A music ensemble that gives concerts with self-playing instruments needs a small steel pan that plays itself from MIDI. It must sound as a real steel pan, struck on tuned steel notes, and take its place beside other machines on stage. Every note must answer on its own, and all seven may sound together. Between notes the machine should be quiet enough for soft passages.

One technician unloads it, rolls it over cables to its place and lifts it onto risers with one hand. It works indoors, in dry halls. The audience should see the notes being struck. Lights on the instrument follow the score, and a sign at the front shows its five-character name. The tuner must be able to take the pan out and put it back without adjusting every note again.

It connects to the house mains by an IEC 60320 C14 inlet, with protective earth, and to the MIDI chain by five-pin DIN sockets for in and through. It is a single instrument, so money spent on dedicated tooling can't be recovered.

| Target or limit | Value |
|---|---|
| Yearly volume | 1 |
| Notes | seven, D major, D5 to C#6 |
| Repetition on any one note | at least 12 blows a second |
| Size, with all moving parts at their widest | within 600 x 600 x 600 mm |
| Mass | at most 16 kg |
| Upward snatch when lifted | 270 N |
| Slope on which it stands without tipping | 10 degrees, any direction |
| Cable that it rolls over | 10 mm thick |
| Supply | 230 V, 60 W |
| Material and bought parts | about 1,200 euro |

The designer's answer:

**What hits the note**

Twelve blows a second leave 83 ms for each blow and its return. I want a light striker with a short path, one for each note, since all seven may sound together.

A mallet on a lever is one way. With a ratio of 3, a 3 g head feels like 3 x 3² = 27 g at the coil, on top of a 9 g plunger. A ball screwed straight onto the plunger's rod makes about 12 g in all, a third of that, and needs no pivots that could rattle. I take the direct striker: an open-frame push solenoid, 12 V and 5 W, with a 16 mm acetal ball.

The ball travels 5 mm to the note. The plunger then still has 3 mm to its pole, so the note ends the blow and not the solenoid. To reach 0.7 m/s the striker needs 0.5 x 0.012 x 0.7² = 2.9 mJ, a mean net force of 0.6 N over 5 mm. The solenoid gives 1 N at 12 V and 4 N in a 24 V pulse at the note, and I expect about half of that at rest. For the return I estimate 0.25 N of spring preload against 0.12 N of weight. That lifts the ball 5 mm in about 30 ms. With some 15 ms for the blow, the cycle fits. A 3 mm rubber washer ends the return quietly.

The coil measures 12²/5 = 29 ohms, so a 24 V pulse draws 0.83 A and 20 W. Pulses of 9 ms, twelve times a second, average 2.2 W, under the coil's 5 W.

**The pan**

The bowl is a sphere of 400 mm radius, 59 mm deep, in 0.91 mm DC01 steel. Seven oval fields, 76 mm long for C#6 to 118 mm for D5, are raised by hammer and parted off by grooves. Neighbours lie a third or more apart. Pressing the bowl would take a pair of dies for one piece; spinning takes one form. The skirt is a rolled strip, joined to the bowl by a drum's double seam and beaded at its foot.

The pan could stand on legs, but they would take up the deck where the electronics belong. I hang it between two uprights on M5 bolts, tilted by 4 degrees. Its lowest edge is then 114 mm above the deck, and the tallest component under it, the transformer, reaches 79 mm. A third bolt, 45 mm below the right pivot, fixes the tilt. Its holes and the pivot's leave 0.3/45 rad either way, or 0.7 mm at the farthest ball.

**Seven strikers over one bowl**

One plate over the pan could carry all the solenoids. At 350 mm across and 2 mm thick it would weigh 1.5 kg, hide the notes from the audience and keep the tuner out. I give each solenoid its own arm of 1.9 mm stainless sheet, each under 100 g. Five arms are welded to four posts of M10 threaded rod, and two are screwed to the uprights. Laser cutting makes seven different outlines without tools.

The worst post carries an arm of 111 mm. A 4 N blow tilts its top by 4 x 111 x 250/(193,000 x 218) = 0.0026 rad, which is 0.3 mm at the ball. M8 rod would give 0.7 mm. The gaps are set by the posts' nuts and by slots that let each solenoid slide 2 mm either way.

Arm 4 covers the screws of striker 3, so it has two holes for a driver. The front right post is in two lengths with a coupling nut.

**Lifted by the bridge**

The uprights and a crossbar, all of 28.6 x 6.35 mm stainless flat bar, carry the pan and also the handle. I size them for the 270 N snatch, pulled over one handle post, 126 mm from an upright's middle: 23.0 N·m on 162 mm³ at the screw hole gives 142 MPa. Type 304 yields at about 205 MPa. The 9.5 mm handle rod, pulled in the middle between posts 135 mm apart, sees 107 MPa.

The bridge must return to the same place over the strikers. With 6 mm screws in 6.6 mm holes, 20 mm apart, each foot could lean until the pan had moved 10 mm. Shoulder screws of 5.95 mm in reamed 6 mm holes cut that to 0.8 mm.

**Wheels and footprint**

The base is one folded sheet, 2.28 mm thick, with 43 mm flanges for the bridge. With all 270 N spread over its floor, 270 x 406/8 on 406 x 2.28²/6 = 352 mm³ gives 39 MPa on average across the middle; close to the bridge's feet it is more.

To climb a 10 mm cable, a 125 mm wheel that carries 34 N needs a push of 22 N; a 50 mm wheel needs 45 N. I buy 125 mm swivel castors. They swing 101 mm about their pivots, and a brake pedal swings 108 mm, so neighbours need 209 mm between pivots, or 216 mm if both have pedals. The closest pair has 219 mm.

With a brake on the front wheel alone, the machine could pivot about it and run a wheel off a riser. So the front and right castors each lock both wheel and swivel with one pedal. Their pivots are 229 mm apart, and the right pedal passes the posts by more than 35 mm. I take neighbours because on an uneven floor two opposite castors can both stand nearly unloaded.

The handle is too high for pulling over a cable. It is 444 mm above the axles, where a level push tips the machine at 137 x 74/444 = 22.8 N, and two leading wheels need at least 44 N. I therefore screw a 25 mm nylon strap to the base's right flange, 106 mm above the axles. There it takes 137 x 74/106 = 96 N to tip the machine. The leading wheels touch the floor 74 mm ahead of the middle and the trailing ones 158 mm behind it. Under a level pull of 86 N the leading pair carries 137 x 158/232 + 86 x 106/232 = 133 N, and 0.65 x 133 = 86 N takes it over the cable. An upward pull leaves more in hand.

Three castors would save one, but the side pair stands 8 mm in front of the middle, and the machine could fall backwards. The fourth goes under the rear edge.

**Power and wires**

Seven coils at full rate take 15 W, the lamps 12 W, and the controller and sign a few watts more. A 60 VA transformer gives 18 V, rectified to about 24 V. A full chord draws 5.8 A for 9 ms, which comes largely from a 10,000 µF capacitor.

The mains inlet, with fuse and two-pole switch, sits in a closed, earthed steel box. Coil leads pass through grommets in the arms and run down the posts and uprights under ties. The strikers' four plugs are coded, so they can't be swapped with one another.

**Assembly and service**

Welding comes first, then castors, display, transformer, inlet box and boards while the deck is open. The bridge follows, then the pull strap, the pan, the strikers with their posts, and the wires. Taking the pan out for tuning is less simple than I would like. It is 361 mm wide and the front posts stand 192 mm apart, so besides the three pan bolts at least these two posts come out, with strikers 1 and 7.

**Check**

- Notes: to be tested; the tuner makes the last correction by hammer.
- Blows in the audience's sight: missed from level seats. The pan's front rim stands 215 mm above the deck and the balls strike below 190 mm. The pan must tip toward the audience, or be seen from above.
- 12 blows a second, and quiet returns: to be tested.
- Pan out and back without adjusting every note again: to be tested. Strikers 1 and 7 at least must be set again. Whether the rim passes under the other five has to be worked out.
- Size: met, 527 wide and 540 deep with the castors swung out, 511 high, each under 600 mm.
- Mass: met by estimate at 13.9 kg of the 16 allowed; I design the lift for 137 N, or 14 kg.
- Snatch: to be tested. The bridge sees 142 MPa at its worst place, below yield, but the base's stress close to the bridge's feet must still be worked out before release.
- Slope: to be tested. With the castors turned in, the nearest tipping line is 74 mm from the middle. With the centre of mass at an estimated 220 mm, that is 18 degrees, less a little because the transformer sits to the left.
- 10 mm cable: to be tested, with the strap. By the sums above, a level pull takes two wheels over at 86 N and tips the machine at 96 N. A push at the handle would tip it first.
- Supply: met, about 30 W on the 24 V side and an estimated 40 W from the 230 V mains, against 60 W.
- Inlet and earth: met, by a C14 inlet and a 1.5 mm² earth wire to a stud on the base.
- MIDI in and through, lights and sign: not shown. Sockets, lamps and five digits are wired, but the control board has only its connectors yet, and the supply board lacks its fuse and rectifier; these circuits and the software must follow.
- Cost: not costed; the parts must be priced against the 1,200 euro before I order. Standard castors, solenoids and threaded rod serve it, as does having no press tools.

Some weak spots stay open. On an uneven riser one of the two locked castors may carry little, and then it holds less; the left and rear castors need locks too. The strap is low, so the technician must stoop for it; it needs a longer loop. The front pedal passes the front right post's tail by 3 mm, so the tail must be cut shorter. The handle leaves 25 mm for the fingers, little for a bare hand and tight for a glove; it needs longer posts. The mains switch is the only stop. No sensor reports a missed blow. I have yet to ask the ensemble about these two. The two ends of the 24 V lead have the same coding, but swapping them does no harm.

design.py (build123d, millimetres) builds the pieces and their assembly, and ends with product, the parts list, where each made piece names the folder of its shop programs. Its other words: bodies: what moves as one, the first standing still; joins: how the copies of a body hold; joints: a tree, each at 0 in the pose drawn; stops: copies that meet at the end of a range; springs: their two ends; cables: drawn only; order: each copy with the way it comes from, and how far; show: about six seconds of the product at work; carries: the load of its use; yearly: how many are made in a year; spec: the ratings, loads, sizes and flows of such a product; drives: what moves each axis; tools: tool points with their payload. Part 1 of 3:

FILE: design.py
"""Steel pan robot: seven MIDI-driven solenoids play a small steel pan on a wheeled stainless chassis."""
from collections import namedtuple
from math import asin, cos, degrees, radians, sin, sqrt, tan

from build123d import *


INCH = 25.4
ON = (Align.CENTER, Align.CENTER, Align.MIN)
UNDER = (Align.CENTER, Align.CENTER, Align.MAX)
SIDES = (-1, 1)  # left, right

# Screws and nuts, by thread size
PITCH = {3: 0.5, 4: 0.7, 5: 0.8, 6: 1, 8: 1.25, 10: 1.5}
CLEAR = {3: 3.4, 4: 4.5, 5: 5.5, 6: 6.6, 8: 9, 10: 11}
CAP_HEAD = {4: (7, 3), 5: (8.5, 4), 6: (10, 5), 8: (13, 6)}  # head, key
BUTTON_HEAD = {3: (5.7, 1.65, 2), 4: (7.6, 2.2, 2.5), 5: (9.5, 2.75, 3)}  # head, height, key
PAN_HEAD = {3: (5.6, 2.4), 4: (8, 3.1)}
NUT_FLATS = {3: 5.5, 4: 7, 5: 8, 6: 10, 8: 13, 10: 16}
NUT_H = {3: 2.4, 4: 3.2, 5: 4.7, 6: 5.2, 8: 6.8, 10: 8.4}
LOCK_NUT_H = {3: 4, 4: 5, 5: 6.2}  # with the nylon insert
TOOTHED = {3: (6, 3.2, 0.4), 4: (8, 4.3, 0.5), 5: (10, 5.3, 0.6)}  # DIN 6798 A: outside, bore, thickness
TOOTHED_T = {d: sizes[2] for d, sizes in TOOTHED.items()}
THIN_NUT_H = 1.5
PAN_WASHER, INDEX_WASHER = (15, 5.3, 1), (10, 5.3, 1)
FLANGE_NUT = (11.8, 1, 5)  # DIN 6923 M5: flange, its thickness, height

# Castors
CASTOR_H, WHEEL_D, TREAD_W, TRAIL = 150, 125, 32, 38
CASTOR_PLATE, CASTOR_PLATE_T, CASTOR_BOLTS = (100, 85), 3, (80, 60)
FORK_T, CROWN_W, LEGS_W, CROWN_Z = 2.5, 58, 46, -12.5
HUB_D, GUARD_D, AXLE_D, KING_PIN_D = 108, 96, 8, 12
AXLE_Z = WHEEL_D / 2 - CASTOR_H
PEDAL_PIVOT, PEDAL_TRAVEL, PEDAL_W = (81, -21), 12, CROWN_W - 2 * FORK_T - 0.4
PEDAL_SWING, PEDAL_CORNER_R = 108, 5  # a short pedal, which swings past the tail of the front right post
Castor = namedtuple("Castor", "name x y plate heading")  # plate: the way of its long side; heading: the way the wheel trails
CASTORS = [
    Castor("front", -7, -166, 0, -55),
    Castor("right", 159, -8, 90, 52),
    Castor("left", -159, -8, 90, 88),
    Castor("rear", 0, 165, 0, -90),  # under the rear edge, the side castors being on the middle line
]
LOCKING = 2  # the first two castors have pedals, which lock both wheel and swivel

# Base
BASE_T, BASE_BEND_R = 2.28, 2.5
BASE_W, BASE_D, BASE_FRONT = 408, 406, 150
FLANGE_L, FLANGE_H = 254, 43
DECK = CASTOR_H + BASE_T  # the base's top face
CORNER_HOLE_D, CORNER_HOLES = 3.4, [(74, 193), (189, 123)]
STRAP_W, STRAP_T, STRAP_BOW, STRAP_Z, STRAP_SCREWS = 25, 2, 45, 16, (-80, 80)  # on the right flange, to pull the machine over cables
SHEET_T, BEND_R, CORNER_R = 1.9, 2, 3  # arms and brackets

# Bridge
BAR_W, BAR_T = 1.125 * INCH, INCH / 4
BRIDGE_W, UPRIGHT_L = 394, 318
FOOT_BOLTS = (12, 32)  # above the deck
FOOT_FIT_D, SHOULDER_D, SHOULDER_L, SHOULDER_THREAD_L = 6, 5.95, 12, 9.5  # shoulder screws in reamed holes keep the bridge upright
FOOT_SPACER_D, FOOT_SPACER_L = INCH / 2, BASE_W / 2 - BASE_T - BRIDGE_W / 2
BAR_INSIDE = BRIDGE_W / 2 - BAR_T
CROSSBAR_Z = DECK + UPRIGHT_L
HANDLE_D, HANDLE_L, HANDLE_RISE, HANDLE_X = 0.375 * INCH, 218, 30, 67.5
HANDLE_POST_D, HANDLE_POST_L, HANDLE_THREAD_L, HANDLE_DRILL_L = 0.3125 * INCH, 27, 12, 16
EDGE_BREAK = 0.5

# Lamps
FESTOON_X, FESTOON_DROP, FESTOON_L, FESTOON_D, FESTOON_CAP = 116, 17, 42, 11, 8.5
HOLDER, CLIP_X = (60, 12, 5), 15.5
SPOT_H, SPOT_D, SPOT_STUD_L, SPOT_HOLE_D = 305, 23, 22, 10.5
SPOT_PITCH, SPOT_BORE, SPOT_NUT_H, SPOT_NUT_FLATS = 1, 6, 3, 14  # lamp thread M10 x 1
SLEEVE_D, SLEEVE_L, SLEEVE_THREAD_L = 0.625 * INCH, 35, 20

# Pan, measured from the axis of its two bolts
PAN_H, PAN_TILT = 190, 4  # above the deck; set nose-up on its bolts
PAN_INDEX = 45  # a third bolt, so far under the wing nut, fixes that tilt
PAN_T, SKIRT_R = 0.91, 172  # the skirt's inside
RIM_TOP, SEAM_H = 12.5, 6.8  # a drum's double seam, five sheets thick
SEAM_TOP = (SKIRT_R + 1.5 * PAN_T, RIM_TOP - 2.5 * PAN_T)  # centre of its upper folds
SEAM_FOOT = (SKIRT_R + 2.5 * PAN_T, RIM_TOP - SEAM_H + 1.5 * PAN_T)  # centre of its lower fold
BEAD_Z, BEAD_R, BEAD_CURL = -60, 4.2, 315  # the skirt's lower edge, rolled outward
BOWL_DEPTH, BOWL_R, KNUCKLE_R = 59, 400, 2
NOTE_R, GROOVE_W, GROOVE_DEPTH = 650, 1.5, 0.3  # each note is straight along, crowned across and parted off by a punched groove
BOWL_CENTRE_Z = RIM_TOP - BOWL_DEPTH + BOWL_R
PAN_FIT_D, SKIRT_HOLE_D, BOWL_HOLE_D = 5.1, 5.2, 6  # the bolts fit the uprights and the painted skirt closely, and pass freely through the bowl
PAN_SPACER_D, PAN_SPACER_L = 0.4375 * INCH, BAR_INSIDE - SKIRT_R - PAN_T - TOOTHED_T[5]

# Posts of M10 threaded rod
Post = namedtuple("Post", "x y length wires")  # wires: the side on which the leads come down
POST_D, POST_FOOT = 10, CASTOR_H - NUT_H[10] - 1
FRONT_LEFT, FRONT_RIGHT = Post(-83, -174, 285, -10), Post(109, -160, 272, 40)
REAR_LEFT, REAR_RIGHT = Post(-101, 168, 264, 20), Post(130, 145, 270, 165)
POSTS = [FRONT_LEFT, FRONT_RIGHT, REAR_LEFT, REAR_RIGHT]
COUPLING_H, COUPLING_L, LOWER_ROD_L, UPPER_ROD_L, POST_TAIL = 160, 30, 216, 85, 30  # the front right post is in two lengths

# Solenoids, measured along the plunger from the ball's centre at rest
STROKE, BALL_D, BALL_FLAT, BALL_THREAD_L, BALL_DRILL_L = 5, 16, 7.3, 8, 10.5
OVERTRAVEL = 3  # what the plunger has left to its pole as the ball meets the note
BUFFER_D, BUFFER_T = 8, 3
FRAME_L, FRAME_W, FRAME_D, FRAME_T = 30, 16, 15, 1.5
FRAME_EAR, FRAME_TAB_W = 1, 7  # the legs are staked over the end plate's tabs
FRAME_Z = BALL_FLAT + THIN_NUT_H + BUFFER_T
FRAME_SCREWS = (FRAME_Z + 7, FRAME_Z + 23)
COIL_D, PLUNGER_D, PUSH_ROD_D, POLE_L = 11.6, 6, 3, 7
SPRING_L, SPRING_WIRE, SPRING_TURNS, PLUNGER_TOP = 13, 0.35, 6, 63

# Arms
ARM_ROOT_H, ARM_NOSE = 44, 9
ARM_SLOT_L, WIRE_HOLE_D, ARM_CORNER_R = 11, 5, 1.5
GAP_SETTING = 2  # each solenoid slides so far either way under its screw heads
GROMMET_D, GROMMET_BORE, GROMMET_LIP = 7, 3.4, 0.8
TIP_HOLE, ROOT_HOLE = (23, 6), (16, 6)  # along and above the lower edge, from the nose and from the root
ARM_BOLT_H = {-1: 231, 1: 259}  # left and right upright, above the deck
# root: a post, or the side of an upright; top: above the deck; heading: the way it points; reach: root to ball; side: the face
# that carries the solenoid; lean: the plunger from upright; tip: the arm's top edge along the plunger; key: its MIDI note;
# note: the field's length; knee: how far the lower edge of a low arm stays level to pass the pan's rim; chin: how far the nose
# reaches below the solenoid; hides: the striker whose screws are driven through this arm
# The pan is in D major from D5 to C#6, and neighbours lie a third or more apart
Striker = namedtuple("Striker", "root top heading reach side lean tip key note knee chin hides", defaults=[0, 0, None])
STRIKERS = {
    1: Striker(FRONT_LEFT, 272, 71, 80, -1, 24, 42, 79, 96),  # G5, 784 Hz
    2: Striker(-1, 253, -19, 95, 1, 20, 50, 76, 109, 24),  # E5, 659 Hz
    3: Striker(REAR_LEFT, 251, -59, 76, -1, 24, 46, 81, 89),  # A5, 880 Hz
    4: Striker(REAR_LEFT, 251, -34, 111, 1, -4, 41, 85, 76, chin=4, hides=3),  # C#6, 1109 Hz
    5: Striker(REAR_RIGHT, 257, -126, 94, -1, 26, 48, 74, 118),  # D5, 587 Hz
    6: Striker(1, 269, 180, 87, -1, 22, 48, 78, 99),  # F#5, 740 Hz
    7: Striker(FRONT_RIGHT, 260, 144, 77, -1, 14, 52, 83, 80, 22),  # B5, 988 Hz
}

# Transformer
CORE, CORE_AT, CORE_SPACER_L, CORE_HOLES = (75, 62.5, 44), (-77.5, -17), 20, (62.5, 50)
WINDING = (47, 37, 14)  # width, length, and how far it stands out of the core
CORE_PACKS, CHEEK_W, CHEEK_T, CHEEK_FOOT = 11, 49, 1.2, (8, 4)  # the seams of the stack; the bobbin's ends and their feet

# Boards
BOARD_T, STANDOFF_L, BOARD_HOLE_D, BOARD_MARGIN = 1.6, 10, 3.2, 4
CONTROL_BOARD, CONTROL_AT, CONTROL_MID_POSTS = (142, 76), (36, -80), [(-7.5, 34), (6, -34)]  # the middle posts bear the plugs' push
SUPPLY_BOARD, SUPPLY_AT = (100, 60), (102, 100)
CAPACITOR_D, CAPACITOR_H, CAPACITOR_AT, CAPACITOR_PINS = 30, 40, (26, -9), 10
POLE_PITCH, HEADER_W, HEADER_H, PLUG_W, PLUG_H, HEADER_HOLE_D = 5.08, 8.6, 12, 13, 11, 1.4
FERRULE_H, CATCH_W, CATCH_Z = 5, 3, 9  # each plug has a catch at its back
# Each header has a coding pin at one pole (A: the first, B: the second, ...), and its plug a free groove there only
CODE_PIN, CODE_PLAY = (1.4, 1.2), 0.1
Connector = namedtuple("Connector", "poles code x y")
CONTROL_CONNECTORS = {
    "J1": Connector(2, "B", 55, 32),  # 24 V in
    "J2": Connector(4, "A", -50, 32),  # J2 to J5: eight pulse channels
    "J3": Connector(4, "B", -24, 32),
    "J4": Connector(4, "C", 9, 32),
    "J5": Connector(4, "D", 35, 32),
    "J6": Connector(6, "A", -40, -31),  # display, left lamps, right lamps
    "J7": Connector(3, "A", 35, -31),  # MIDI through, with its shield
    "J8": Connector(2, "A", 54, -31),  # MIDI in
}
SUPPLY_CONNECTORS = {"J1": Connector(3, "B", -30, 23), "J2": Connector(2, "B", 24, 23)}  # 18 V in, on the outer poles; 24 V out
CHANNELS = [2, 3, 4, 1, 5, 6, 7]  # strikers in the order of the pulse channels

# Display
DISPLAY_PLATE, DISPLAY_LIP, DISPLAY_Y, DISPLAY_H = (94, 58), 11, -156.5, 33
DISPLAY_BOARD, DISPLAY_HOLES = (90, 45), (82, 36)
DISPLAY_SPACER_L, COVER_T = 8, 2
DIGIT, DIGIT_PITCH, DIGIT_HEIGHTS = (12.7, 19, 7.5), 13.4, (4.5, 4.5, -2, 4.5, 2.5)
DIGIT_PIN_PITCH, DIGIT_ROWS, DIGIT_HOLE_D = 2.54, 15.24, 0.8
DISPLAY_PADS = [(-33, 19), (27, 19)]

# Mains inlet box
BOX, BOX_AT, BOX_PLAY, BOX_FOOT = (76, 70, 62), (-77, 85), 0.3, 18
INLET_H, INLET_CUT, INLET_CUT_R, INLET_SCREWS = 33, (47.5, 27.5), 1, 40  # IEC 60320 C14 with fuse and switch
INLET_FLANGE_T, INLET_BEHIND, INLET_PINS_Y, INLET_SWITCH_Y, ROCKER_TILT = 3, 24, -13.5, 14, 9
CORD_D, BUSH_HOLE_D, BUSH_FLATS, BUSH_HEAD_D, BUSH_HEAD_T, BUSH_L = 5, 10, 9, 13, 5.6, 14  # the transformer's cord and its strain relief
EARTH_STUD, BOX_SCREW = (-18, -14), (20, -14)
COVER_SCREW_X = BOX[0] / 2 + BOX_PLAY + SHEET_T + 11.5
RING_T, CLINCH_HOLE_D = 0.75, 4.2
MAINS_D, EARTH_D = 2.3, 3  # over the insulation: live and neutral of 0.75 mm2, earth of 1.5 mm2

# MIDI bracket
MIDI_BRACKET, MIDI_FOOT, MIDI_AT, MIDI_FOOT_SCREWS = (34, 76), 32, (-163, 95), (14, 25)  # its foot points to the rear
DIN_HEIGHTS, DIN_HOLE_D, DIN_SCREWS = (26, 57), 15.5, 22.2  # DIN 41524 chassis sockets

# Terminal strips, wires and ties
STRIP_L, STRIP_H, STRIP_PITCH, STRIP_BORE_Z, STRIP_TUBE_D = 26, 22, 10, 5, 6
STRIP_SCREWS = (0, -7), (0, 7)
STRIPS_AT, STRIP_STUD_D = {-1: (-166, -49), 1: (167, -24)}, 3  # over the castor plates, so on flush studs
LEAD_D, WIRE_D, TIE_W, TIE_T = 1.5, 2, 2.5, 1  # a coil's leads; the wires on the deck
TIE_DROP, LOW_TIE_H, UPRIGHT_TIE_H, CROSSBAR_TIE_X = 10, 20, {-1: 144, 1: 22}, 172
BUNDLE_D, BUNDLE_Y = 5.6, -11
TIE_HOLE_D, TIE_HOLE_Y = 3.4, -8.5  # the crossbar's ties pass through it, near its front edge
WRAP_D, WRAP_T, WRAP_R, WRAP_ARC, WRAP_AT = 9, 0.8, 130, 46, (58, -100, 207)


def grid(size, at=(0, 0)):
    """The four corners of a hole pattern."""
    return [(at[0] + i * size[0] / 2, at[1] + j * size[1] / 2) for j in SIDES for i in SIDES]


def corner_holes(size):
    return grid((size[0] - 2 * BOARD_MARGIN, size[1] - 2 * BOARD_MARGIN))


def poles(count):
    return [(k - (count - 1) / 2) * POLE_PITCH for k in range(count)]


def polar(radius, angle):
    return radius * cos(radians(angle)), radius * sin(radians(angle))


def facing(at, way):
    """A place whose z points along way."""
    return Plane(origin=at, z_dir=way).location


def point(place, *xyz):
    return (place * Pos(*xyz)).position


CASTOR_HOLES = [grid(CASTOR_BOLTS[::-1] if c.plate else CASTOR_BOLTS, (c.x, c.y)) for c in CASTORS]
CONTROL_HOLES, SUPPLY_HOLES = corner_holes(CONTROL_BOARD) + CONTROL_MID_POSTS, corner_holes(SUPPLY_BOARD)
STANDOFFS = [(at[0] + x, at[1] + y) for at, holes in ((CONTROL_AT, CONTROL_HOLES), (SUPPLY_AT, SUPPLY_HOLES)) for x, y in holes]
EARTH_AT = (BOX_AT[0] + EARTH_STUD[0], BOX_AT[1] + EARTH_STUD[1])
BOX_SCREW_AT = (BOX_AT[0] + BOX_SCREW[0], BOX_AT[1] + BOX_SCREW[1])
COVER_SCREWS = [(BOX_AT[0] + s * COVER_SCREW_X, BOX_AT[1]) for s in SIDES]
MIDI_SCREWS = [(MIDI_AT[0], MIDI_AT[1] + y) for y in MIDI_FOOT_SCREWS]
DECK_SCREWS = [BOX_SCREW_AT, *COVER_SCREWS, *MIDI_SCREWS]
BASE_HOLES = [
    *[(at, CLEAR[8]) for four in CASTOR_HOLES for at in four],
    *[((p.x, p.y), CLEAR[10]) for p in POSTS],
    *[(at, CLEAR[4]) for at in grid(CORE_HOLES, CORE_AT) + [EARTH_AT] + DECK_SCREWS],
    *[(at, CLEAR[3]) for at in STANDOFFS],
    *[(at, CORNER_HOLE_D) for x, y in CORNER_HOLES for at in grid((2 * x, 2 * y))],
]
STUD_HOLES = [(at, STRIP_STUD_D) for at in STRIPS_AT.values()]
CROSSBAR_HOLES = [((s * x, y), d) for x, y, d in ((HANDLE_X, 0, CLEAR[4]), (FESTOON_X, 0, CLEAR[3]), (CROSSBAR_TIE_X, TIE_HOLE_Y, TIE_HOLE_D)) for s in SIDES]
DIGITS_AT = [((k - 2) * DIGIT_PITCH, y) for k, y in enumerate(DIGIT_HEIGHTS)]
DIGIT_PINS = [((k - 2) * DIGIT_PIN_PITCH, s * DIGIT_ROWS / 2) for s in SIDES for k in range(5)]

PAN_PLACE = Pos(0, 0, DECK + PAN_H) * Rot(-PAN_TILT, 0, 0)
BOWL_CENTRE = point(PAN_PLACE, 0, 0, BOWL_CENTRE_Z)
SKIRT_HOLES = [(-1, 0, 0), (1, 0, 0), (1, *polar(PAN_INDEX, PAN_TILT - 90))]  # side, y, z


# Where each arm, solenoid and note lies

def on_post(s):
    return isinstance(s.root, Post)


def tab_turn(s):
    """The tab of a bolted arm points to the rear: its angle from the blade's backward line."""
    return (-90 - s.heading + 180) % 360 - 180


def tab_setback(s):
    return (BEND_R + SHEET_T / 2) * tan(radians(abs(tab_turn(s)) / 2))


def arm_place(s):
    """x runs along the arm from the post's axis or the tab's corner; z = 0 is the root's top."""
    x, y = s.root[:2] if on_post(s) else (s.root * (BRIDGE_W + SHEET_T) / 2, -BAR_W / 2 - tab_setback(s))
    return Pos(x, y, DECK + s.top) * Rot(0, 0, s.heading)


def note_rise(s):
    return BOWL_R - sqrt(BOWL_R ** 2 - (s.note / 2) ** 2)


def note_width(s):
    return s.note / sqrt(1 + BOWL_R / NOTE_R)


def blow(s):
    """The ball's centre as it meets the crown of its note."""
    at = point(arm_place(s), s.reach, s.side * (SHEET_T + FRAME_W) / 2, 0)
    radius = BOWL_R - note_rise(s) - BALL_D / 2
    return Vector(at.X, at.Y, BOWL_CENTRE.Z - sqrt(radius ** 2 - (at.X - BOWL_CENTRE.X) ** 2 - (at.Y - BOWL_CENTRE.Y) ** 2))


def on_arm(s, across, along):
    """A point of the arm's face, given across and along the plunger from the resting ball."""
    a, along = radians(s.lean), along + STROKE
    return s.reach + across * cos(a) + along * sin(a), blow(s).Z - DECK - s.top - across * sin(a) + along * cos(a)


def striker_place(s):
    return Pos(blow(s)) * Rot(0, 0, s.heading) * Rot(0, s.lean, 0) * Pos(0, 0, STROKE)


def screw_seats(s):
    """Under the heads of the solenoid's two screws; z points away from the arm."""
    return [striker_place(s) * facing((0, -s.side * (FRAME_W / 2 + SHEET_T), z), (0, -s.side, 0)) for z in FRAME_SCREWS]


def note_plane(s):
    centre = Vector(0, 0, BOWL_CENTRE_Z)
    up = (centre - point(PAN_PLACE.inverse(), *blow(s))).normalized()
    return Plane(origin=centre - up * (BOWL_R - note_rise(s)), x_dir=up.cross(up.cross(Vector(0, 0, 1))), z_dir=up)


def arm_outline(s):
    """From the root's top over the tip to the root's foot."""
    root = POST_D / 2 if on_post(s) else 2 * BEND_R + SHEET_T
    knee = [(s.knee, -ARM_ROOT_H)] if s.knee else []
    return [(root, 0), on_arm(s, ARM_NOSE, s.tip), on_arm(s, ARM_NOSE, FRAME_Z - s.chin), *knee, (root, -ARM_ROOT_H)]


def driver_holes(s):
    """Where a straight driver crosses this arm on its way to the screws that the arm hides."""
    seats = [arm_place(s).inverse() * seat for seat in screw_seats(STRIKERS[s.hides])] if s.hides else []
    return [(at.X, at.Z) for at in (Plane.XZ.intersect(Axis(seat)) for seat in seats)]


def tip_hole(s):
    if s.hides:  # the lower of the driver's holes takes the leads afterwards
        return driver_holes(s)[0]
    nose, back = (Vector(corner) for corner in arm_outline(s)[2:4])
    along = (back - nose).normalized()
    at = nose + along * (TIP_HOLE[0] + s.chin) + Vector(along.Y, -along.X) * TIP_HOLE[1]
    return at.X, at.Y


def wire_holes(s):
    return [tip_hole(s)] if on_post(s) else [tip_hole(s), (ROOT_HOLE[0], ROOT_HOLE[1] - ARM_ROOT_H)]


def arm_cutouts(s):
    """Two slots along the plunger for the solenoid's screws, and the holes for its leads."""
    with BuildSketch() as cutouts:
        with Locations(*[on_arm(s, 0, z) for z in FRAME_SCREWS]):
            SlotCenterToCenter(2 * GAP_SETTING, CLEAR[3], rotation=90 - s.lean)
        with Locations(*wire_holes(s), *driver_holes(s)[1:]):
            Circle(WIRE_HOLE_D / 2)
    return cutouts.sketch


def upright_holes(side):
    """All but the two reamed holes at the foot."""
    index = [(PAN_H - PAN_INDEX, PAN_FIT_D)] if side > 0 else []
    return [*index, (PAN_H, PAN_FIT_D), (ARM_BOLT_H[side], CLEAR[5]), (SPOT_H, SPOT_HOLE_D)]


def bent_strip(corners, thickness=SHEET_T, radius=BEND_R):
    """The section of a bent sheet, from the corners of its middle line."""
    with BuildSketch() as section:
        with BuildLine():
            FilletPolyline(*corners, radius=radius + thickness / 2)
        trace(line_width=thickness)
    return section.sketch


# Chassis

def make_base():
    side, flat = (BASE_W - BASE_T) / 2, BASE_W / 2 - BASE_T - BASE_BEND_R
    section = bent_strip([(-side, FLANGE_H), (-side, -BASE_T / 2), (side, -BASE_T / 2), (side, FLANGE_H)], BASE_T, BASE_BEND_R)
    with BuildPart() as base:
        with BuildSketch(Plane.XZ):
            add(section)
        extrude(amount=FLANGE_L / 2, both=True)
        fillet(base.edges().filter_by(Axis.X).group_by(Axis.Z)[-1], CORNER_R)
        with BuildSketch():
            with Locations((0, (BASE_D + FLANGE_L) / 4)):
                Trapezoid(2 * flat, (BASE_D - FLANGE_L) / 2, Vector(flat - BASE_FRONT / 2, (BASE_D - FLANGE_L) / 2).get_angle(Vector(1, 0)))
            mirror(about=Plane.XZ)
        extrude(amount=-BASE_T)
        with BuildSketch():
            for at, d in BASE_HOLES + STUD_HOLES:
                with Locations(at):
                    Circle(d / 2)
        extrude(amount=-BASE_T, mode=Mode.SUBTRACT)
        with Locations(*[facing((0, 0, z), (1, 0, 0)) for z in FOOT_BOLTS]):
            Cylinder(FOOT_FIT_D / 2, 2 * BASE_W, mode=Mode.SUBTRACT)
        with Locations(*[facing((BASE_W / 2, y, STRAP_Z), (1, 0, 0)) for y in STRAP_SCREWS]):
            Cylinder(CLEAR[5] / 2, 4 * BASE_T, mode=Mode.SUBTRACT)
    return base.part


def make_pull_strap():
    """Its ends lie flat on the flange at x = 0; between them it bows out for a hand."""
    half = [(STRAP_BOW, 45), (STRAP_T / 2, 65), (STRAP_T / 2, 90)]
    section = bent_strip([(x, -y) for x, y in half[::-1]] + half, STRAP_T, 8)
    with BuildPart() as strap:
        with BuildSketch():
            add(section)
        extrude(amount=STRAP_W / 2, both=True)
        with Locations(*[facing((0, y, 0), (1, 0, 0)) for y in STRAP_SCREWS]):
            Cylinder(CLEAR[5] / 2, 4 * STRAP_T, mode=Mode.SUBTRACT)
    return strap.part


def upright(side):
    with BuildPart() as bar:
        Box(BAR_T, BAR_W, UPRIGHT_L, align=ON)
        for z, d in [(z, FOOT_FIT_D) for z in FOOT_BOLTS] + upright_holes(side):
            with Locations(facing((BAR_T / 2, 0, z), (1, 0, 0))):
                Hole(d / 2)
    return bar.part


def make_left_upright():
    return upright(-1)


def make_right_upright():
    return upright(1)


def make_crossbar():
    with BuildPart() as bar:
        Box(BRIDGE_W, BAR_W, BAR_T, align=ON)
        for at, d in CROSSBAR_HOLES:
            with Locations((*at, BAR_T)):
                Hole(d / 2)
    return bar.part


def make_handle():
    with BuildPart() as handle:
        Cylinder(HANDLE_D / 2, HANDLE_L)
        chamfer(handle.edges().filter_by(GeomType.CIRCLE), EDGE_BREAK)
    return handle.part


def make_handle_post():
    with BuildPart() as post:
        Cylinder(HANDLE_POST_D / 2, HANDLE_POST_L, align=ON)
        with Locations(facing((0, 0, HANDLE_RISE), (1, 0, 0))):  # saddle for the handle
            Cylinder(HANDLE_D / 2, 2 * HANDLE_POST_D, mode=Mode.SUBTRACT)
        Cylinder((4 - PITCH[4]) / 2, HANDLE_DRILL_L, align=ON, mode=Mode.SUBTRACT)
        Cylinder(4 / 2, HANDLE_THREAD_L, align=ON, mode=Mode.SUBTRACT)  # M4
    return post.part


def ring(outside, bore, length):
    with BuildPart() as part:
        with BuildSketch():
            Circle(outside / 2)
            Circle(bore / 2, mode=Mode.SUBTRACT)
        extrude(amount=length)
    return part.part


def make_foot_spacer():
    return ring(FOOT_SPACER_D, CLEAR[6], FOOT_SPACER_L)


def make_pan_spacer():
    return ring(PAN_SPACER_D, CLEAR[5], PAN_SPACER_L)


def make_lamp_sleeve():
    with BuildPart() as sleeve:
        Cylinder(SLEEVE_D / 2, SLEEVE_L, align=ON)
        chamfer(sleeve.edges().filter_by(GeomType.CIRCLE), EDGE_BREAK)
        Cylinder((10 - SPOT_PITCH) / 2, SLEEVE_L, align=ON, mode=Mode.SUBTRACT)
        Cylinder(10 / 2, SLEEVE_THREAD_L, align=ON, mode=Mode.SUBTRACT)  # M10 x 1 for the lamp's stud
    return sleeve.part


# Pan

def dish_section(wall_top, play=0):
    """Half the section of the spun dish: sphere, knuckle and upright wall, which lies so far inside the skirt."""
    r = SKIRT_R - play - PAN_T - KNUCKLE_R
    slope = degrees(asin(r / (BOWL_R - KNUCKLE_R)))
    knuckle = (r, BOWL_CENTRE_Z - (BOWL_R - KNUCKLE_R) * cos(radians(slope)))
    with BuildSketch() as section:
        with BuildLine():
            ends = []
            for t in (0, PAN_T):
                sphere = CenterArc((0, BOWL_CENTRE_Z), BOWL_R + t, -90, slope)
                corner = CenterArc(knuckle, KNUCKLE_R + t, slope - 90, 90 - slope)
                wall = Line(corner @ 1, (r + KNUCKLE_R + t, wall_top))
                ends.append((sphere @ 0, wall @ 1))
            for a, b in zip(*ends):
                Line(a, b)
        make_face()
    return section.sketch


def rim_section():
    """The bowl's half of the seam: over the skirt's hook, down its outside, and up again inside it."""
    with BuildSketch() as section:
        with BuildLine():
            ends = []
            for t in (0, PAN_T):
                over = CenterArc(SEAM_TOP, 1.5 * PAN_T + t, 180, -180)
                under = CenterArc(SEAM_FOOT, 0.5 * PAN_T + t, 0, -180)
                Line(over @ 1, under @ 0)
                hook = Line(under @ 1, ((under @ 1).X, SEAM_TOP[1]))
                ends.append((over @ 0, hook @ 1))
            for a, b in zip(*ends):
                Line(a, b)
        make_face()
    return section.sketch


def skirt_section():
    """The rolled bead, the wall, and the hook that locks into the bowl's."""
    with BuildSketch() as section:
        with BuildLine():
            ends = []
            for t in (0, PAN_T):
                bead = CenterArc((SKIRT_R + BEAD_R, BEAD_Z), BEAD_R - t, 180, BEAD_CURL)
                over = CenterArc(SEAM_TOP, 1.5 * PAN_T - t, 180, -180)
                Line(bead @ 0, over @ 0)
                hook = Line(over @ 1, ((over @ 1).X, SEAM_FOOT[1]))
                ends.append((bead @ 1, hook @ 1))
            for a, b in zip(*ends):
                Line(a, b)
        make_face()
    return section.sketch


def hollow(depth):
    """The room in the bowl, and so far into its sheet."""
    return Pos(0, 0, BOWL_CENTRE_Z) * Rot(90, 0, 0) * Rot(0, 0, 90) * Sphere(BOWL_R + depth)


def note_dome(s, sunk):
    """What lies under the crown of a note field."""
    half, deep = 0.65 * note_width(s), 10
    edge = sqrt((NOTE_R - sunk) ** 2 - half ** 2) - NOTE_R
    with BuildPart() as dome:
        with BuildSketch(Plane.YZ):
            with BuildLine():
                ThreePointArc((-half, edge), (0, -sunk), (half, edge))
                Polyline((half, edge), (half, -deep), (-half, -deep), (-half, edge))
            make_face()
        extrude(amount=0.65 * s.note, both=True)
    return note_plane(s).location * dome.part


def note_border(s):
    with BuildPart() as border:
        with BuildSketch():
            Ellipse((s.note + GROOVE_W) / 2, (note_width(s) + GROOVE_W) / 2)
            Ellipse((s.note - GROOVE_W) / 2, (note_width(s) - GROOVE_W) / 2, mode=Mode.SUBTRACT)
        extrude(amount=10, both=True)
    return note_plane(s).location * border.part


def make_bowl():
    dish, rim = dish_section(SEAM_TOP[1]), rim_section()
    crowns = [note_dome(s, 0) & hollow(PAN_T / 2) for s in STRIKERS.values()]
    undersides = [note_dome(s, PAN_T) for s in STRIKERS.values()]
    grooves = [note_border(s) & hollow(GROOVE_DEPTH) for s in STRIKERS.values()]
    with BuildPart() as bowl:
        with BuildSketch(Plane.YZ):
            add([dish, rim])
        revolve(axis=Axis.Z)
        add(crowns)  # seven oval notes, raised by hammer
        for cut in undersides + grooves:
            add(cut, mode=Mode.SUBTRACT)
        with Locations(facing((0, 0, 0), (1, 0, 0))):
            Cylinder(BOWL_HOLE_D / 2, 3 * SKIRT_R, mode=Mode.SUBTRACT)
    return bowl.part


def skirt_bores():
    return [facing((side * SKIRT_R, y, z), (side, 0, 0)) for side, y, z in SKIRT_HOLES]


def make_skirt():
    section = skirt_section()
    with BuildPart() as skirt:
        with BuildSketch(Plane.YZ):
            add(section)
        revolve(axis=Axis.Z)
        with Locations(*skirt_bores()):
            Cylinder(SKIRT_HOLE_D / 2, 4 * PAN_T, mode=Mode.SUBTRACT)
    return skirt.part


# Arms and strikers

def arm(s):
    outline, cutouts = arm_outline(s), arm_cutouts(s)
    with BuildPart() as blade:
        with BuildSketch(Plane.XZ) as face:
            Polygon(*outline[::-1], align=None)
            fillet(face.vertices().sort_by(Axis.X)[-2:], ARM_CORNER_R)
            add(cutouts, mode=Mode.SUBTRACT)
        extrude(amount=SHEET_T / 2, both=True)
        if not on_post(s):  # a slotted tab wraps round the upright
            way = 180 + tab_turn(s)
            section = bent_strip([outline[0], (0, 0), polar(tab_setback(s) + BAR_W, way)])
            extrude(section, amount=ARM_ROOT_H, dir=(0, 0, -1))
            slot_at = (*polar(tab_setback(s) + BAR_W / 2, way), ARM_BOLT_H[s.root] - s.top)
            with BuildSketch(Plane(origin=slot_at, x_dir=(0, 0, 1), z_dir=polar(1, way + 90))):
                SlotOverall(ARM_SLOT_L, CLEAR[5])
            extrude(amount=SHEET_T, both=True, mode=Mode.SUBTRACT)
    return blade.part


def make_arm_1():
    return arm(STRIKERS[1])


def make_arm_2():
    return arm(STRIKERS[2])


def make_arm_3():
    return arm(STRIKERS[3])


def make_arm_4():
    return arm(STRIKERS[4])


def make_arm_5():
    return arm(STRIKERS[5])


def make_arm_6():
    return arm(STRIKERS[6])


def make_arm_7():
    return arm(STRIKERS[7])


def make_ball():
    with BuildPart() as ball:
        Sphere(BALL_D / 2)
        split(bisect_by=Plane.XY.offset(BALL_FLAT), keep=Keep.BOTTOM)
        with Locations((0, 0, BALL_FLAT)):  # M3 for the push rod
            Cylinder((3 - PITCH[3]) / 2, BALL_DRILL_L, align=UNDER, mode=Mode.SUBTRACT)
            Cylinder(3 / 2, BALL_THREAD_L, align=UNDER, mode=Mode.SUBTRACT)
    return ball.part


def make_buffer():
    return ring(BUFFER_D, PUSH_ROD_D + 0.1, BUFFER_T)  # ends the return stroke quietly


def make_solenoid_frame():
    with BuildPart() as frame:
        with BuildSketch(Plane.YZ) as yoke:
            with Locations((0, FRAME_Z)):
                Rectangle(FRAME_W, FRAME_L + FRAME_EAR, align=(Align.CENTER, Align.MIN))
            fillet(yoke.vertices().group_by(Axis.Y)[0], FRAME_T)
            with Locations((0, FRAME_Z + FRAME_L / 2)):
                Rectangle(FRAME_W - 2 * FRAME_T, FRAME_L - 2 * FRAME_T, mode=Mode.SUBTRACT)
        extrude(amount=FRAME_D / 2, both=True)
        with Locations((0, 0, FRAME_Z + FRAME_L)):
            Box(FRAME_D, FRAME_W - 2 * FRAME_T, FRAME_EAR, align=ON, mode=Mode.SUBTRACT)
            Box(FRAME_TAB_W, FRAME_W, FRAME_EAR, align=ON, mode=Mode.SUBTRACT)
        with Locations(*[facing((0, 0, z), (0, 1, 0)) for z in FRAME_SCREWS]):
            Cylinder(3 / 2, 2 * FRAME_W, mode=Mode.SUBTRACT)
        with Locations((0, 0, FRAME_Z)):
            Cylinder(PLUNGER_D / 2, POLE_L, align=ON)  # fixed pole
            Cylinder(PUSH_ROD_D / 2 + 0.05, FRAME_L, align=ON, mode=Mode.SUBTRACT)
        with Locations((0, 0, FRAME_Z + FRAME_L)):
            Cylinder(PLUNGER_D / 2 + 0.05, FRAME_T, align=UNDER, mode=Mode.SUBTRACT)
    return frame.part


def make_solenoid_coil():
    length = FRAME_L - 2 * FRAME_T
    with BuildPart() as coil:
        with BuildSketch(Plane.XY.offset(FRAME_Z + FRAME_T)):
            RectangleRounded(FRAME_D - 0.6, COIL_D, 4.5)  # the taped winding
        extrude(amount=length)
        with Locations(*[(0, 0, FRAME_Z + FRAME_L / 2 + s * (length - 1) / 2) for s in SIDES]):
            Box(FRAME_D - 0.4, FRAME_W - 2 * FRAME_T, 1)  # the bobbin's ends
        Cylinder(PLUNGER_D / 2 + 0.05, 2 * FRAME_L, align=ON, mode=Mode.SUBTRACT)
    return coil.part


def make_solenoid_plunger():
    face, clip = FRAME_Z + POLE_L + STROKE + OVERTRAVEL, FRAME_Z + FRAME_L + SPRING_L
    with BuildPart() as plunger:
        with Locations((0, 0, face)):
            Cylinder(PLUNGER_D / 2, PLUNGER_TOP - face, align=ON)
            Cylinder(PUSH_ROD_D / 2, face - 1, align=UNDER)
        with Locations((0, 0, clip)):
            Cylinder(PLUNGER_D / 2 + 1.3, 0.6, align=ON)  # clip over the spring
        with Locations((0, 0, PLUNGER_TOP)):
            Box(PLUNGER_D, 1.8, 11, mode=Mode.SUBTRACT)  # forked tail
        with Locations(facing((0, 0, PLUNGER_TOP - 3), (0, 1, 0))):
            Cylinder(1, 2 * PLUNGER_D, mode=Mode.SUBTRACT)
    return plunger.part


def make_solenoid_spring():
    rise = SPRING_L - SPRING_WIRE
    with BuildPart() as spring:
        with BuildLine():
            coil = Helix(rise / SPRING_TURNS, rise, PLUNGER_D / 2 + 0.6, center=(0, 0, FRAME_Z + FRAME_L + SPRING_WIRE / 2))
        with BuildSketch(Plane(origin=coil @ 0, z_dir=coil % 0)):
            Circle(SPRING_WIRE / 2)
        sweep(is_frenet=True)
    return spring.part


# Castors: the swivel axis is z, the plate's top is z = 0, the wheel trails along +x

AXLE = facing((TRAIL, 0, AXLE_Z), (0, 1, 0))
HUB_RIB = [(HUB_D / 2 + 3, 5), (HUB_D / 2, 5)]  # keys the tyre


def make_castor_plate():
    with BuildPart() as plate:
        with BuildSketch():
            RectangleRounded(*CASTOR_PLATE, 8)
            with GridLocations(*CASTOR_BOLTS, 2, 2):
                Circle(CLEAR[8] / 2, mode=Mode.SUBTRACT)
        extrude(amount=-CASTOR_PLATE_T)
        with Locations((0, 0, -CASTOR_PLATE_T)):
            Cone(CROWN_W / 2, CROWN_W / 2 + 4, 5, align=UNDER)  # upper ball race
            Cylinder(KING_PIN_D / 2, -CROWN_Z + FORK_T - CASTOR_PLATE_T + 0.1, align=UNDER)
        with Locations((0, 0, CROWN_Z - FORK_T - 0.1)):
            Cone(KING_PIN_D, KING_PIN_D + 4, 3, align=UNDER)  # lower ball race
    return plate.part


def horn(inset):
    """The pressed fork as a solid: a round back, a wide crown and legs that draw in toward the axle."""
    crown, legs = CROWN_W / 2 - inset, LEGS_W / 2 - inset
    with BuildPart() as block:
        with BuildSketch(Plane.YZ) as front:
            half = [(legs, AXLE_Z - 20), (legs, -68), (crown, -34), (crown, CROWN_Z - inset)]
            Polygon(*half, *[(-y, z) for y, z in half[::-1]], align=None)
            fillet(front.vertices().group_by(Axis.Y)[-1], 4 - inset)
        extrude(amount=WHEEL_D, both=True)
        with BuildSketch():
            with Locations((WHEEL_D - crown - 0.1, 0)):
                SlotOverall(2 * WHEEL_D, 2 * crown + 0.2)
        extrude(amount=-CASTOR_H, mode=Mode.INTERSECT)
    return block.part


def castor_fork(braked):
    outside, inside = horn(0), horn(FORK_T)
    nose = [(52, -35), (87, -28), (87, CROWN_Z)] if braked else [(50, -60), (38, CROWN_Z)]
    with BuildPart() as fork:
        add(outside)
        add(inside, mode=Mode.SUBTRACT)
        with BuildSketch(Plane.XZ) as side:
            Polygon((-30, CROWN_Z), (-30, -22), (-14, -28), (0, -58), (TRAIL - 5, AXLE_Z - 12), (TRAIL + 12, AXLE_Z - 12), *nose, align=None)
            fillet(side.vertices().filter_by_position(Axis.Y, -CASTOR_H, -30), 8)
        extrude(amount=CROWN_W, both=True, mode=Mode.INTERSECT)
        with Locations((0, 0, CROWN_Z)):
            Cone(CROWN_W / 2 - 4, CROWN_W / 2 - 1, -CROWN_Z - CASTOR_PLATE_T - 5.1, align=ON)  # race under the plate
        Cylinder(KING_PIN_D / 2 + 0.05, -4 * CROWN_Z, mode=Mode.SUBTRACT)
        with Locations(AXLE):  # axle bolt and nut
            with Locations((0, 0, 2.5)):
                Cylinder(AXLE_D / 2, LEGS_W + 15)
        for way in SIDES:
            with BuildSketch(Plane(origin=(TRAIL, way * LEGS_W / 2, AXLE_Z), z_dir=(0, way, 0))):
                RegularPolygon(NUT_FLATS[8] / 2, 6, major_radius=False)
            extrude(amount=5.5)
        if braked:
            with Locations((70, 0, CROWN_Z)):  # the crown is open over the pedal
                Box(30, CROWN_W - 2 * FORK_T, 10, align=(Align.MIN, Align.CENTER, Align.CENTER), mode=Mode.SUBTRACT)
                Box(30, CROWN_W, 6.5, align=(Align.MIN, Align.CENTER, Align.CENTER), mode=Mode.SUBTRACT)
            for x, z in (PEDAL_PIVOT, (60, -22)):  # rivets of the brake
                with Locations(facing((x, 0, z), (0, 1, 0))):
                    Cylinder(2.5, CROWN_W)
                with Locations(*[facing((x, way * CROWN_W / 2, z), (0, way, 0)) for way in SIDES]):
                    Cone(4, 2.5, 1.5, align=ON)
    return fork.part


def make_castor_fork():
    return castor_fork(False)


def make_brake_castor_fork():
    return castor_fork(True)


def wheel_ring(corners, radius=0):
    """Half a section (radius, half width), mirrored and turned about the axle."""
    with BuildPart() as part:
        with BuildSketch(Plane(origin=(TRAIL, 0, AXLE_Z))) as section:
            Polygon(*corners, *[(r, -w) for r, w in corners[::-1]], align=None)
            if radius:
                fillet(section.vertices().group_by(Axis.X)[-1], radius)
        revolve(axis=Axis((TRAIL, 0, AXLE_Z), (0, 1, 0)))
    return part.part


def make_castor_tyre():
    return wheel_ring([(WHEEL_D / 2, TREAD_W / 2), (HUB_D / 2, TREAD_W / 2), *HUB_RIB[::-1]], 5)


def make_castor_hub():
    return wheel_ring([*HUB_RIB, (HUB_D / 2, TREAD_W / 2 - 0.5), (GUARD_D / 2 + 2, TREAD_W / 2 - 0.5), (GUARD_D / 2 + 1, 4), (14, 4), (13, TREAD_W / 2), (AXLE_D / 2 + 0.05, TREAD_W / 2)])


def make_castor_guard():
    """A pressed thread guard with one bead, clamped between the fork's leg and the bearing."""
    leg = LEGS_W / 2 - FORK_T
    face = [(AXLE_D / 2, leg), (12, leg), (15, leg - 2), (31, leg - 2), (34, leg - 4), (37, leg - 4), (39, leg - 2.5), (GUARD_D / 2 - 2, leg - 3.5), (GUARD_D / 2, leg - 7)]
    with BuildPart() as guard:
        with BuildSketch(Plane(origin=(TRAIL, 0, AXLE_Z))):
            back = [(r - 0.5, w - 1) for r, w in face[:1:-1]] + [(9, leg - 3), (9, TREAD_W / 2 + 0.1), (AXLE_D / 2, TREAD_W / 2 + 0.1)]
            Polygon(*(face + back)[::-1], align=None)
        revolve(axis=Axis((TRAIL, 0, AXLE_Z), (0, 1, 0)))
    return guard.part


def make_castor_pedal():
    x, z = PEDAL_PIVOT
    top, inside = CROWN_Z - 1, PEDAL_W / 2
    tread = bent_strip([(71, top), (x + 11, top), (PEDAL_SWING - 7, top - 7), (PEDAL_SWING + 2, top - 1)], 2, 4)
    shoe = bent_strip([(x + 9, top), (x + 9, z - 12), (x + 8, z - 24)], 2, 5)
    with BuildPart() as pedal:
        with BuildSketch(Plane.XZ):
            add(tread)
        extrude(amount=inside, both=True)
        with BuildSketch() as plan:  # the lip is round about the swivel's axis
            Circle(PEDAL_SWING)
            Rectangle(2 * PEDAL_SWING, PEDAL_W, align=(Align.MIN, Align.CENTER), mode=Mode.INTERSECT)
            fillet(plan.vertices().sort_by(Axis.X)[-2:], PEDAL_CORNER_R)
        extrude(amount=-CASTOR_H, mode=Mode.INTERSECT)
        with BuildSketch(*[Plane.XZ.offset(way * (inside - 1)) for way in SIDES]):  # cheeks
            Polygon((73, top), (75, z - 5), (x + 13, z - 7), (x + 15, top - 3.5), (x + 10, top), align=None)
            with Locations(PEDAL_PIVOT):
                Circle(2.55, mode=Mode.SUBTRACT)
        extrude(amount=1, both=True)
        with BuildSketch(Plane.XZ):  # shoe that comes onto the tyre
            add(shoe)
        extrude(amount=TREAD_W / 3, both=True)
    return pedal.part


# Lamps

def make_festoon_holder():
    with BuildPart() as holder:
        with BuildSketch():
            RectangleRounded(*HOLDER[:2], 2)
            Circle(CLEAR[3] / 2, mode=Mode.SUBTRACT)
        extrude(amount=-HOLDER[2])
    return holder.part


def make_festoon_clip():
    with BuildPart() as clip:
        with BuildSketch(Plane.YZ):
            with Locations((0, -HOLDER[2])):
                Rectangle(8, FESTOON_DROP - HOLDER[2] - 2, align=(Align.CENTER, Align.MAX))
            with Locations((0, -HOLDER[2] - 0.5)):
                Rectangle(7, FESTOON_DROP, align=(Align.CENTER, Align.MAX), mode=Mode.SUBTRACT)
            with Locations((0, -FESTOON_DROP)):
                Circle(FESTOON_CAP / 2 + 0.5)
                Circle(FESTOON_CAP / 2 - 0.1, mode=Mode.SUBTRACT)  # the jaws spring onto the cap
                with Locations((0, -FESTOON_CAP / 2)):
                    Rectangle(FESTOON_CAP - 1, FESTOON_CAP / 2, mode=Mode.SUBTRACT)
        extrude(amount=3.5, both=True)
    return clip.part


def make_festoon_glass():
    with BuildPart() as glass:
        Cylinder(FESTOON_D / 2, 2 * CLIP_X - 8, rotation=(0, 90, 0))
        fillet(glass.edges().filter_by(GeomType.CIRCLE), 1.5)
    return glass.part


def make_festoon_cap():
    """SV8.5 cap."""
    with BuildPart() as cap:
        with BuildSketch():
            Polygon((CLIP_X - 4, 0), (FESTOON_L / 2, 0), (FESTOON_L / 2, 1), (CLIP_X + 3.5, FESTOON_CAP / 2), (CLIP_X - 4, FESTOON_CAP / 2), align=None)
        revolve(axis=Axis.X)
    return cap.part


def make_spot_lamp():
    with BuildPart() as lamp:
        Cylinder(SPOT_D / 2, 5, align=ON)
        fillet(lamp.edges().sort_by(Axis.Z)[-1], 2.5)
        Cylinder(10 / 2, SPOT_STUD_L, align=UNDER)
        chamfer(lamp.edges().sort_by(Axis.Z)[0], 0.6)
        Cylinder(SPOT_BORE / 2, SPOT_STUD_L, align=UNDER, mode=Mode.SUBTRACT)
        with Locations((0, 0, 3)):
            Cylinder(SPOT_D / 2 - 4, 2, align=ON, mode=Mode.SUBTRACT)
    return lamp.part


def make_spot_lens():
    with BuildPart() as lens:
        with Locations((0, 0, 3)):
            Cylinder(SPOT_D / 2 - 4, 3, align=ON)
        fillet(lens.edges().sort_by(Axis.Z)[-1], 2)
    return lens.part


# Supply

def make_transformer_core():
    with BuildPart() as core:
        with BuildSketch():
            Rectangle(*CORE[:2])
            with GridLocations(*CORE_HOLES, 2, 2):
                Circle(CLEAR[4] / 2, mode=Mode.SUBTRACT)
            with GridLocations(CORE[0] / 2, 0, 2, 1):
                Rectangle(CORE[0] / 6, CORE[0] / 2, mode=Mode.SUBTRACT)  # the windows of the EI stack
        extrude(amount=CORE[2])
        with BuildSketch(*[Plane.XY.offset(k * CORE[2] / CORE_PACKS) for k in range(1, CORE_PACKS)]):
            Rectangle(*CORE[:2])
            Rectangle(CORE[0] - 0.4, CORE[1] - 0.4, mode=Mode.SUBTRACT)
        extrude(amount=0.15, both=True, mode=Mode.SUBTRACT)
    return core.part


def make_transformer_winding():
    with BuildPart() as winding:
        with BuildSketch(Plane.XZ):
            with Locations((0, CORE[2] / 2)):
                RectangleRounded(WINDING[0], CORE[2] + 2 * WINDING[2], WINDING[2] - 2)
                Rectangle(CORE[0] / 3, CORE[2], mode=Mode.SUBTRACT)
        extrude(amount=WINDING[1] / 2, both=True)
        with BuildSketch(*[Plane.XZ.offset(s * (WINDING[1] - CHEEK_T) / 2) for s in SIDES]):
            with Locations((0, CORE[2] / 2)):
                RectangleRounded(CHEEK_W, CORE[2] + 2 * WINDING[2] + 2, 2)
                Rectangle(CORE[0] / 3, CORE[2], mode=Mode.SUBTRACT)
            with Locations(*[(s * CHEEK_W / 3, -WINDING[2]) for s in SIDES]):
                Rectangle(*CHEEK_FOOT, align=(Align.CENTER, Align.MAX))
        extrude(amount=CHEEK_T / 2, both=True)
    return winding.part


def bush_hole(play=0):
    """Round with two flats, so that the cord can't twist."""
    with BuildSketch() as outline:
        Circle((BUSH_HOLE_D - play) / 2)
        Rectangle(BUSH_HOLE_D, BUSH_FLATS - play, mode=Mode.INTERSECT)
    return outline.sketch


def make_inlet_bracket():
    w, d, h = BOX
    cord_hole = bush_hole()
    wall = (d - SHEET_T) / 2
    section = bent_strip([(-wall, h - BOX_PLAY), (-wall, SHEET_T / 2), (wall, SHEET_T / 2), (wall, h - BOX_PLAY)])
    with BuildPart() as bracket:
        with BuildSketch(Plane.YZ):
            add(section)
        extrude(amount=w / 2, both=True)
        fillet(bracket.edges().filter_by(Axis.Y).group_by(Axis.Z)[-1], CORNER_R)
        with Locations(*[(*at, SHEET_T) for at in (EARTH_STUD, BOX_SCREW)]):
            Hole(CLEAR[4] / 2)
        with BuildSketch(Plane.XZ.offset(-wall)):
            with Locations((0, INLET_H)):
                RectangleRounded(*INLET_CUT, INLET_CUT_R)
                with GridLocations(0, INLET_SCREWS, 1, 2):
                    Circle(CLINCH_HOLE_D / 2)
        with BuildSketch(Plane.XZ.offset(wall)):
            with Locations((0, INLET_H)):
                add(cord_hole)
        extrude(amount=SHEET_T, both=True, mode=Mode.SUBTRACT)
    return bracket.part


def make_inlet_cover():
    w, d, h = BOX
    wall, top = w / 2 + BOX_PLAY + SHEET_T / 2, h + SHEET_T / 2
    half = [(wall, top), (wall, SHEET_T / 2), (wall + SHEET_T / 2 + BOX_FOOT, SHEET_T / 2)]
    section = bent_strip([(-x, z) for x, z in half[::-1]] + half)
    with BuildPart() as cover:
        with BuildSketch(Plane.XZ):
            add(section)
        extrude(amount=d / 2, both=True)
        corners = cover.edges().filter_by(Axis.Z).group_by(Axis.X)
        fillet(corners[0] + corners[-1], CORNER_R)
        with Locations(*[(s * COVER_SCREW_X, 0, SHEET_T) for s in SIDES]):
            Hole(CLEAR[4] / 2, SHEET_T)
    return cover.part


INLET_TABS = {"live": (-7, INLET_PINS_Y - 2), "neutral": (7, INLET_PINS_Y - 2), "earth": (0, INLET_PINS_Y + 2)}
SWITCH_TABS = grid((8, 10), (0, INLET_SWITCH_Y))
SWITCH_POLES = {"neutral": SWITCH_TABS[:2], "live": SWITCH_TABS[2:]}  # in and out; a pole's two tabs lie in line with the rocker's throw

def make_mains_inlet():
    """The flange's back is z = 0, the cord plugs in from +z."""
    with BuildPart() as inlet:
        with BuildSketch():
            RectangleRounded(31, 51.5, 2)
            with GridLocations(INLET_SCREWS, 0, 2, 1):
                Circle(5)
            make_hull()
        extrude(amount=INLET_FLANGE_T)
        with BuildSketch():
            RectangleRounded(INLET_CUT[1] - 0.4, INLET_CUT[0] - 0.4, 2.3)
        extrude(amount=-INLET_BEHIND)
        with BuildSketch(Plane.XY.offset(INLET_FLANGE_T)):
            with Locations((0, INLET_PINS_Y)):
                Polygon((-12.3, -8.3), (12.3, -8.3), (12.3, 3.3), (7.3, 8.3), (-7.3, 8.3), (-12.3, 3.3), align=None)
        extrude(amount=-16.5, mode=Mode.SUBTRACT)
        with Locations(*[(*at, INLET_FLANGE_T - 17) for at in INLET_TABS.values()]):
            Box(2, 4, 15.5, align=ON)
        with Locations(*[(*at, -INLET_BEHIND) for at in [*INLET_TABS.values(), *SWITCH_TABS]]):
            Box(0.8, 4.8, 16)
        with Locations((0, INLET_SWITCH_Y, INLET_FLANGE_T)):
            Box(19.2, 13, 18, mode=Mode.SUBTRACT)  # the rocker's well
        with Locations(*[(s * INLET_SCREWS / 2, 0, INLET_FLANGE_T) for s in SIDES]):
            CounterSinkHole(CLEAR[3] / 2, 3.36, counter_sink_angle=90)
        with BuildSketch(Plane.XY.offset(INLET_FLANGE_T)):  # fuse drawer
            Rectangle(24, 8)
            Rectangle(23, 7, mode=Mode.SUBTRACT)
        extrude(amount=-1.5, mode=Mode.SUBTRACT)
    return inlet.part


def make_mains_rocker():
    with BuildPart() as rocker:
        with BuildSketch(Plane.XZ):
            Polygon((-8.2, -3), (8.2, -3), (8.8, 3.2), (0, 1.8), (-8.8, 3.2), align=None)
        extrude(amount=6.3, both=True)
    return rocker.part


def make_strain_relief():
    """The head's back is z = 0; the tail snaps behind the wall."""
    neck, neck_l, tail = bush_hole(0.2), SHEET_T + 0.1, BUSH_L - BUSH_HEAD_T
    with BuildPart() as bush:
        with Locations((0, 0, -tail)):
            Cone(BUSH_HOLE_D / 2 - 0.9, BUSH_HOLE_D / 2 + 0.5, tail - neck_l, align=ON)
        Box(BUSH_HEAD_D, BUSH_FLATS - 0.2, 2 * BUSH_L, mode=Mode.INTERSECT)
        extrude(neck, amount=-neck_l)
        with BuildSketch():
            Circle(BUSH_HEAD_D / 2)
            Rectangle(BUSH_HEAD_D, BUSH_FLATS + 2.4, mode=Mode.INTERSECT)
        extrude(amount=BUSH_HEAD_T)
        fillet(bush.faces().sort_by(Axis.Z)[-1].edges(), 0.8)
        Cylinder(CORD_D / 2, 2 * BUSH_L, mode=Mode.SUBTRACT)
    return bush.part


def make_grommet():
    with BuildPart() as grommet:
        with Locations(*[(0, 0, s * (SHEET_T + GROMMET_LIP) / 2) for s in SIDES]):
            Cylinder(GROMMET_D / 2, GROMMET_LIP)
        fillet(grommet.edges().filter_by(GeomType.CIRCLE), 0.3)
        Cylinder(WIRE_HOLE_D / 2, SHEET_T)
        Cylinder(GROMMET_BORE / 2, GROMMET_D, mode=Mode.SUBTRACT)
    return grommet.part


def make_earth_tag():
    with BuildPart() as tag:
        with BuildSketch():
            Circle(4)
            with Locations((3.5, 0)):
                Rectangle(7, 2.8)
            Circle(4.3 / 2, mode=Mode.SUBTRACT)
        extrude(amount=RING_T)
        with BuildSketch(Plane.YZ.offset(6.2)):
            with Locations((0, 1.65)):
                Circle(2.15)
                Circle(0.9, mode=Mode.SUBTRACT)
        extrude(amount=10.8)
    return tag.part


# Boards and what stands on them

def bare_board(size, holes, pins):
    with BuildPart() as board:
        with BuildSketch():
            Rectangle(*size)
            with Locations(*holes):
                Circle(BOARD_HOLE_D / 2, mode=Mode.SUBTRACT)
            for spots, d in pins:
                with Locations(*spots):
                    Circle(d / 2, mode=Mode.SUBTRACT)
        extrude(amount=BOARD_T)
    return board.part


def header_pins(connectors):
    return [(c.x + x, c.y) for c in connectors.values() for x in poles(c.poles)], HEADER_HOLE_D


def make_control_board():
    return bare_board(CONTROL_BOARD, CONTROL_HOLES, [header_pins(CONTROL_CONNECTORS)])


def make_supply_board():
    legs = [(CAPACITOR_AT[0] + s * CAPACITOR_PINS / 2, CAPACITOR_AT[1]) for s in SIDES]
    return bare_board(SUPPLY_BOARD, SUPPLY_HOLES, [header_pins(SUPPLY_CONNECTORS), (legs, 2)])


def make_display_board():
    legs = [(x + u, y + v) for x, y in DIGITS_AT for u, v in DIGIT_PINS]
    return bare_board(DISPLAY_BOARD, grid(DISPLAY_HOLES), [(legs, DIGIT_HOLE_D)])


def code_at(count, code):
    return poles(count)[ord(code) - ord("A")], 1 - HEADER_W / 2


def header(count, code):
    with BuildPart() as part:
        Box(count * POLE_PITCH + 2, HEADER_W, HEADER_H, align=ON)
        with Locations((0, 0, 4)):
            Box(count * POLE_PITCH, HEADER_W - 2, HEADER_H, align=ON, mode=Mode.SUBTRACT)
        with Locations((*code_at(count, code), 4)):
            Box(*CODE_PIN, HEADER_H - 4, align=(Align.CENTER, Align.MIN, Align.MIN))
        with Locations((0, HEADER_W / 2, CATCH_Z)):
            Box(CATCH_W + 0.4, 3, 2.2, align=UNDER, mode=Mode.SUBTRACT)  # window for the plug's catch
        with Locations(*[(x, 0) for x in poles(count)]):
            Cylinder(HEADER_HOLE_D / 2 - 0.05, BOARD_T + 2, align=UNDER)
    return part.part


def plug(count, code):
    """Screw plug, standing in its header: wires enter from above, the clamp screws face the front."""
    with BuildPart() as part:
        with Locations((0, 0, HEADER_H)):
            Box(count * POLE_PITCH, PLUG_W, PLUG_H, align=ON)
            chamfer(part.edges().filter_by(Axis.X).group_by(Axis.Z)[-1], 1.5)
            Box(count * POLE_PITCH, HEADER_W - 2, HEADER_H - 4, align=UNDER)
        with Locations((*code_at(count, code), 4)):
            Box(CODE_PIN[0] + 2 * CODE_PLAY, CODE_PIN[1] + CODE_PLAY, HEADER_H - 4, align=(Align.CENTER, Align.MIN, Align.MIN), mode=Mode.SUBTRACT)
        with BuildSketch(Plane.YZ):  # catch with a ramp
            with Locations((HEADER_W / 2 - 1, CATCH_Z)):
                Polygon((0, 0), (0, -2), (0.5, 0), align=None)
        extrude(amount=CATCH_W / 2, both=True)
        with Locations(*[(x, 0, HEADER_H + PLUG_H) for x in poles(count)]):
            Hole(1, 8)
        with Locations(*[facing((x, -PLUG_W / 2, HEADER_H + 5), (0, -1, 0)) for x in poles(count)]):
            Hole(1.8, 2)
    return part.part


def make_ferrule():
    with BuildPart() as ferrule:
        Cylinder(1.6, FERRULE_H, align=ON)
        Cylinder(1, 8, align=UNDER)
        with Locations((0, 0, FERRULE_H)):
            Hole(1, FERRULE_H - 1)
    return ferrule.part


def make_capacitor():
    with BuildPart() as can:
        Cylinder(CAPACITOR_D / 2, CAPACITOR_H, align=ON)
        fillet(can.edges().filter_by(GeomType.CIRCLE), 1.5)
        with GridLocations(CAPACITOR_PINS, 0, 2, 1):
            Cylinder(0.95, BOARD_T + 2.5, align=UNDER)
    return can.part


def make_digit():
    with BuildPart() as digit:
        Box(*DIGIT, align=ON)
        with BuildSketch(Plane.XY.offset(DIGIT[2])):  # the seven segments and the point
            with Locations(*[(0.9 * k, 6.4 * k) for k in (-1, 0, 1)]):
                SlotOverall(5, 1.2)
            with Locations(*[(i * 3.3 + j * 0.45, j * 3.2) for i in SIDES for j in SIDES]):
                SlotOverall(5, 1.2, rotation=82)
            with Locations((4.6, -6.4)):
                Circle(0.7)
        extrude(amount=-0.4, mode=Mode.SUBTRACT)
        with Locations(*DIGIT_PINS):
            Cylinder(DIGIT_HOLE_D / 2 - 0.05, BOARD_T + 1.2, align=UNDER)
    return digit.part


def make_display_plate():
    w, h = DISPLAY_PLATE
    section = bent_strip([(SHEET_T / 2, 0), (SHEET_T / 2, h - SHEET_T / 2), (DISPLAY_LIP, h - SHEET_T / 2)])
    with BuildPart() as plate:
        with BuildSketch(Plane.YZ):
            add(section)
        extrude(amount=w / 2, both=True)
        fillet(plate.edges().filter_by(Axis.Z).group_by(Axis.Y)[-1], CORNER_R)
        with Locations(*[facing((x, 0, z), (0, -1, 0)) for x, z in grid(DISPLAY_HOLES, (0, DISPLAY_H))]):
            Hole(CLEAR[3] / 2, SHEET_T)
    return plate.part


def make_display_cover():
    with BuildPart() as cover:
        with BuildSketch():
            RectangleRounded(DISPLAY_PLATE[0], DISPLAY_BOARD[1] + 3, 2)
            with GridLocations(*DISPLAY_HOLES, 2, 2):
                Circle(CLEAR[3] / 2, mode=Mode.SUBTRACT)
        extrude(amount=COVER_T)
    return cover.part
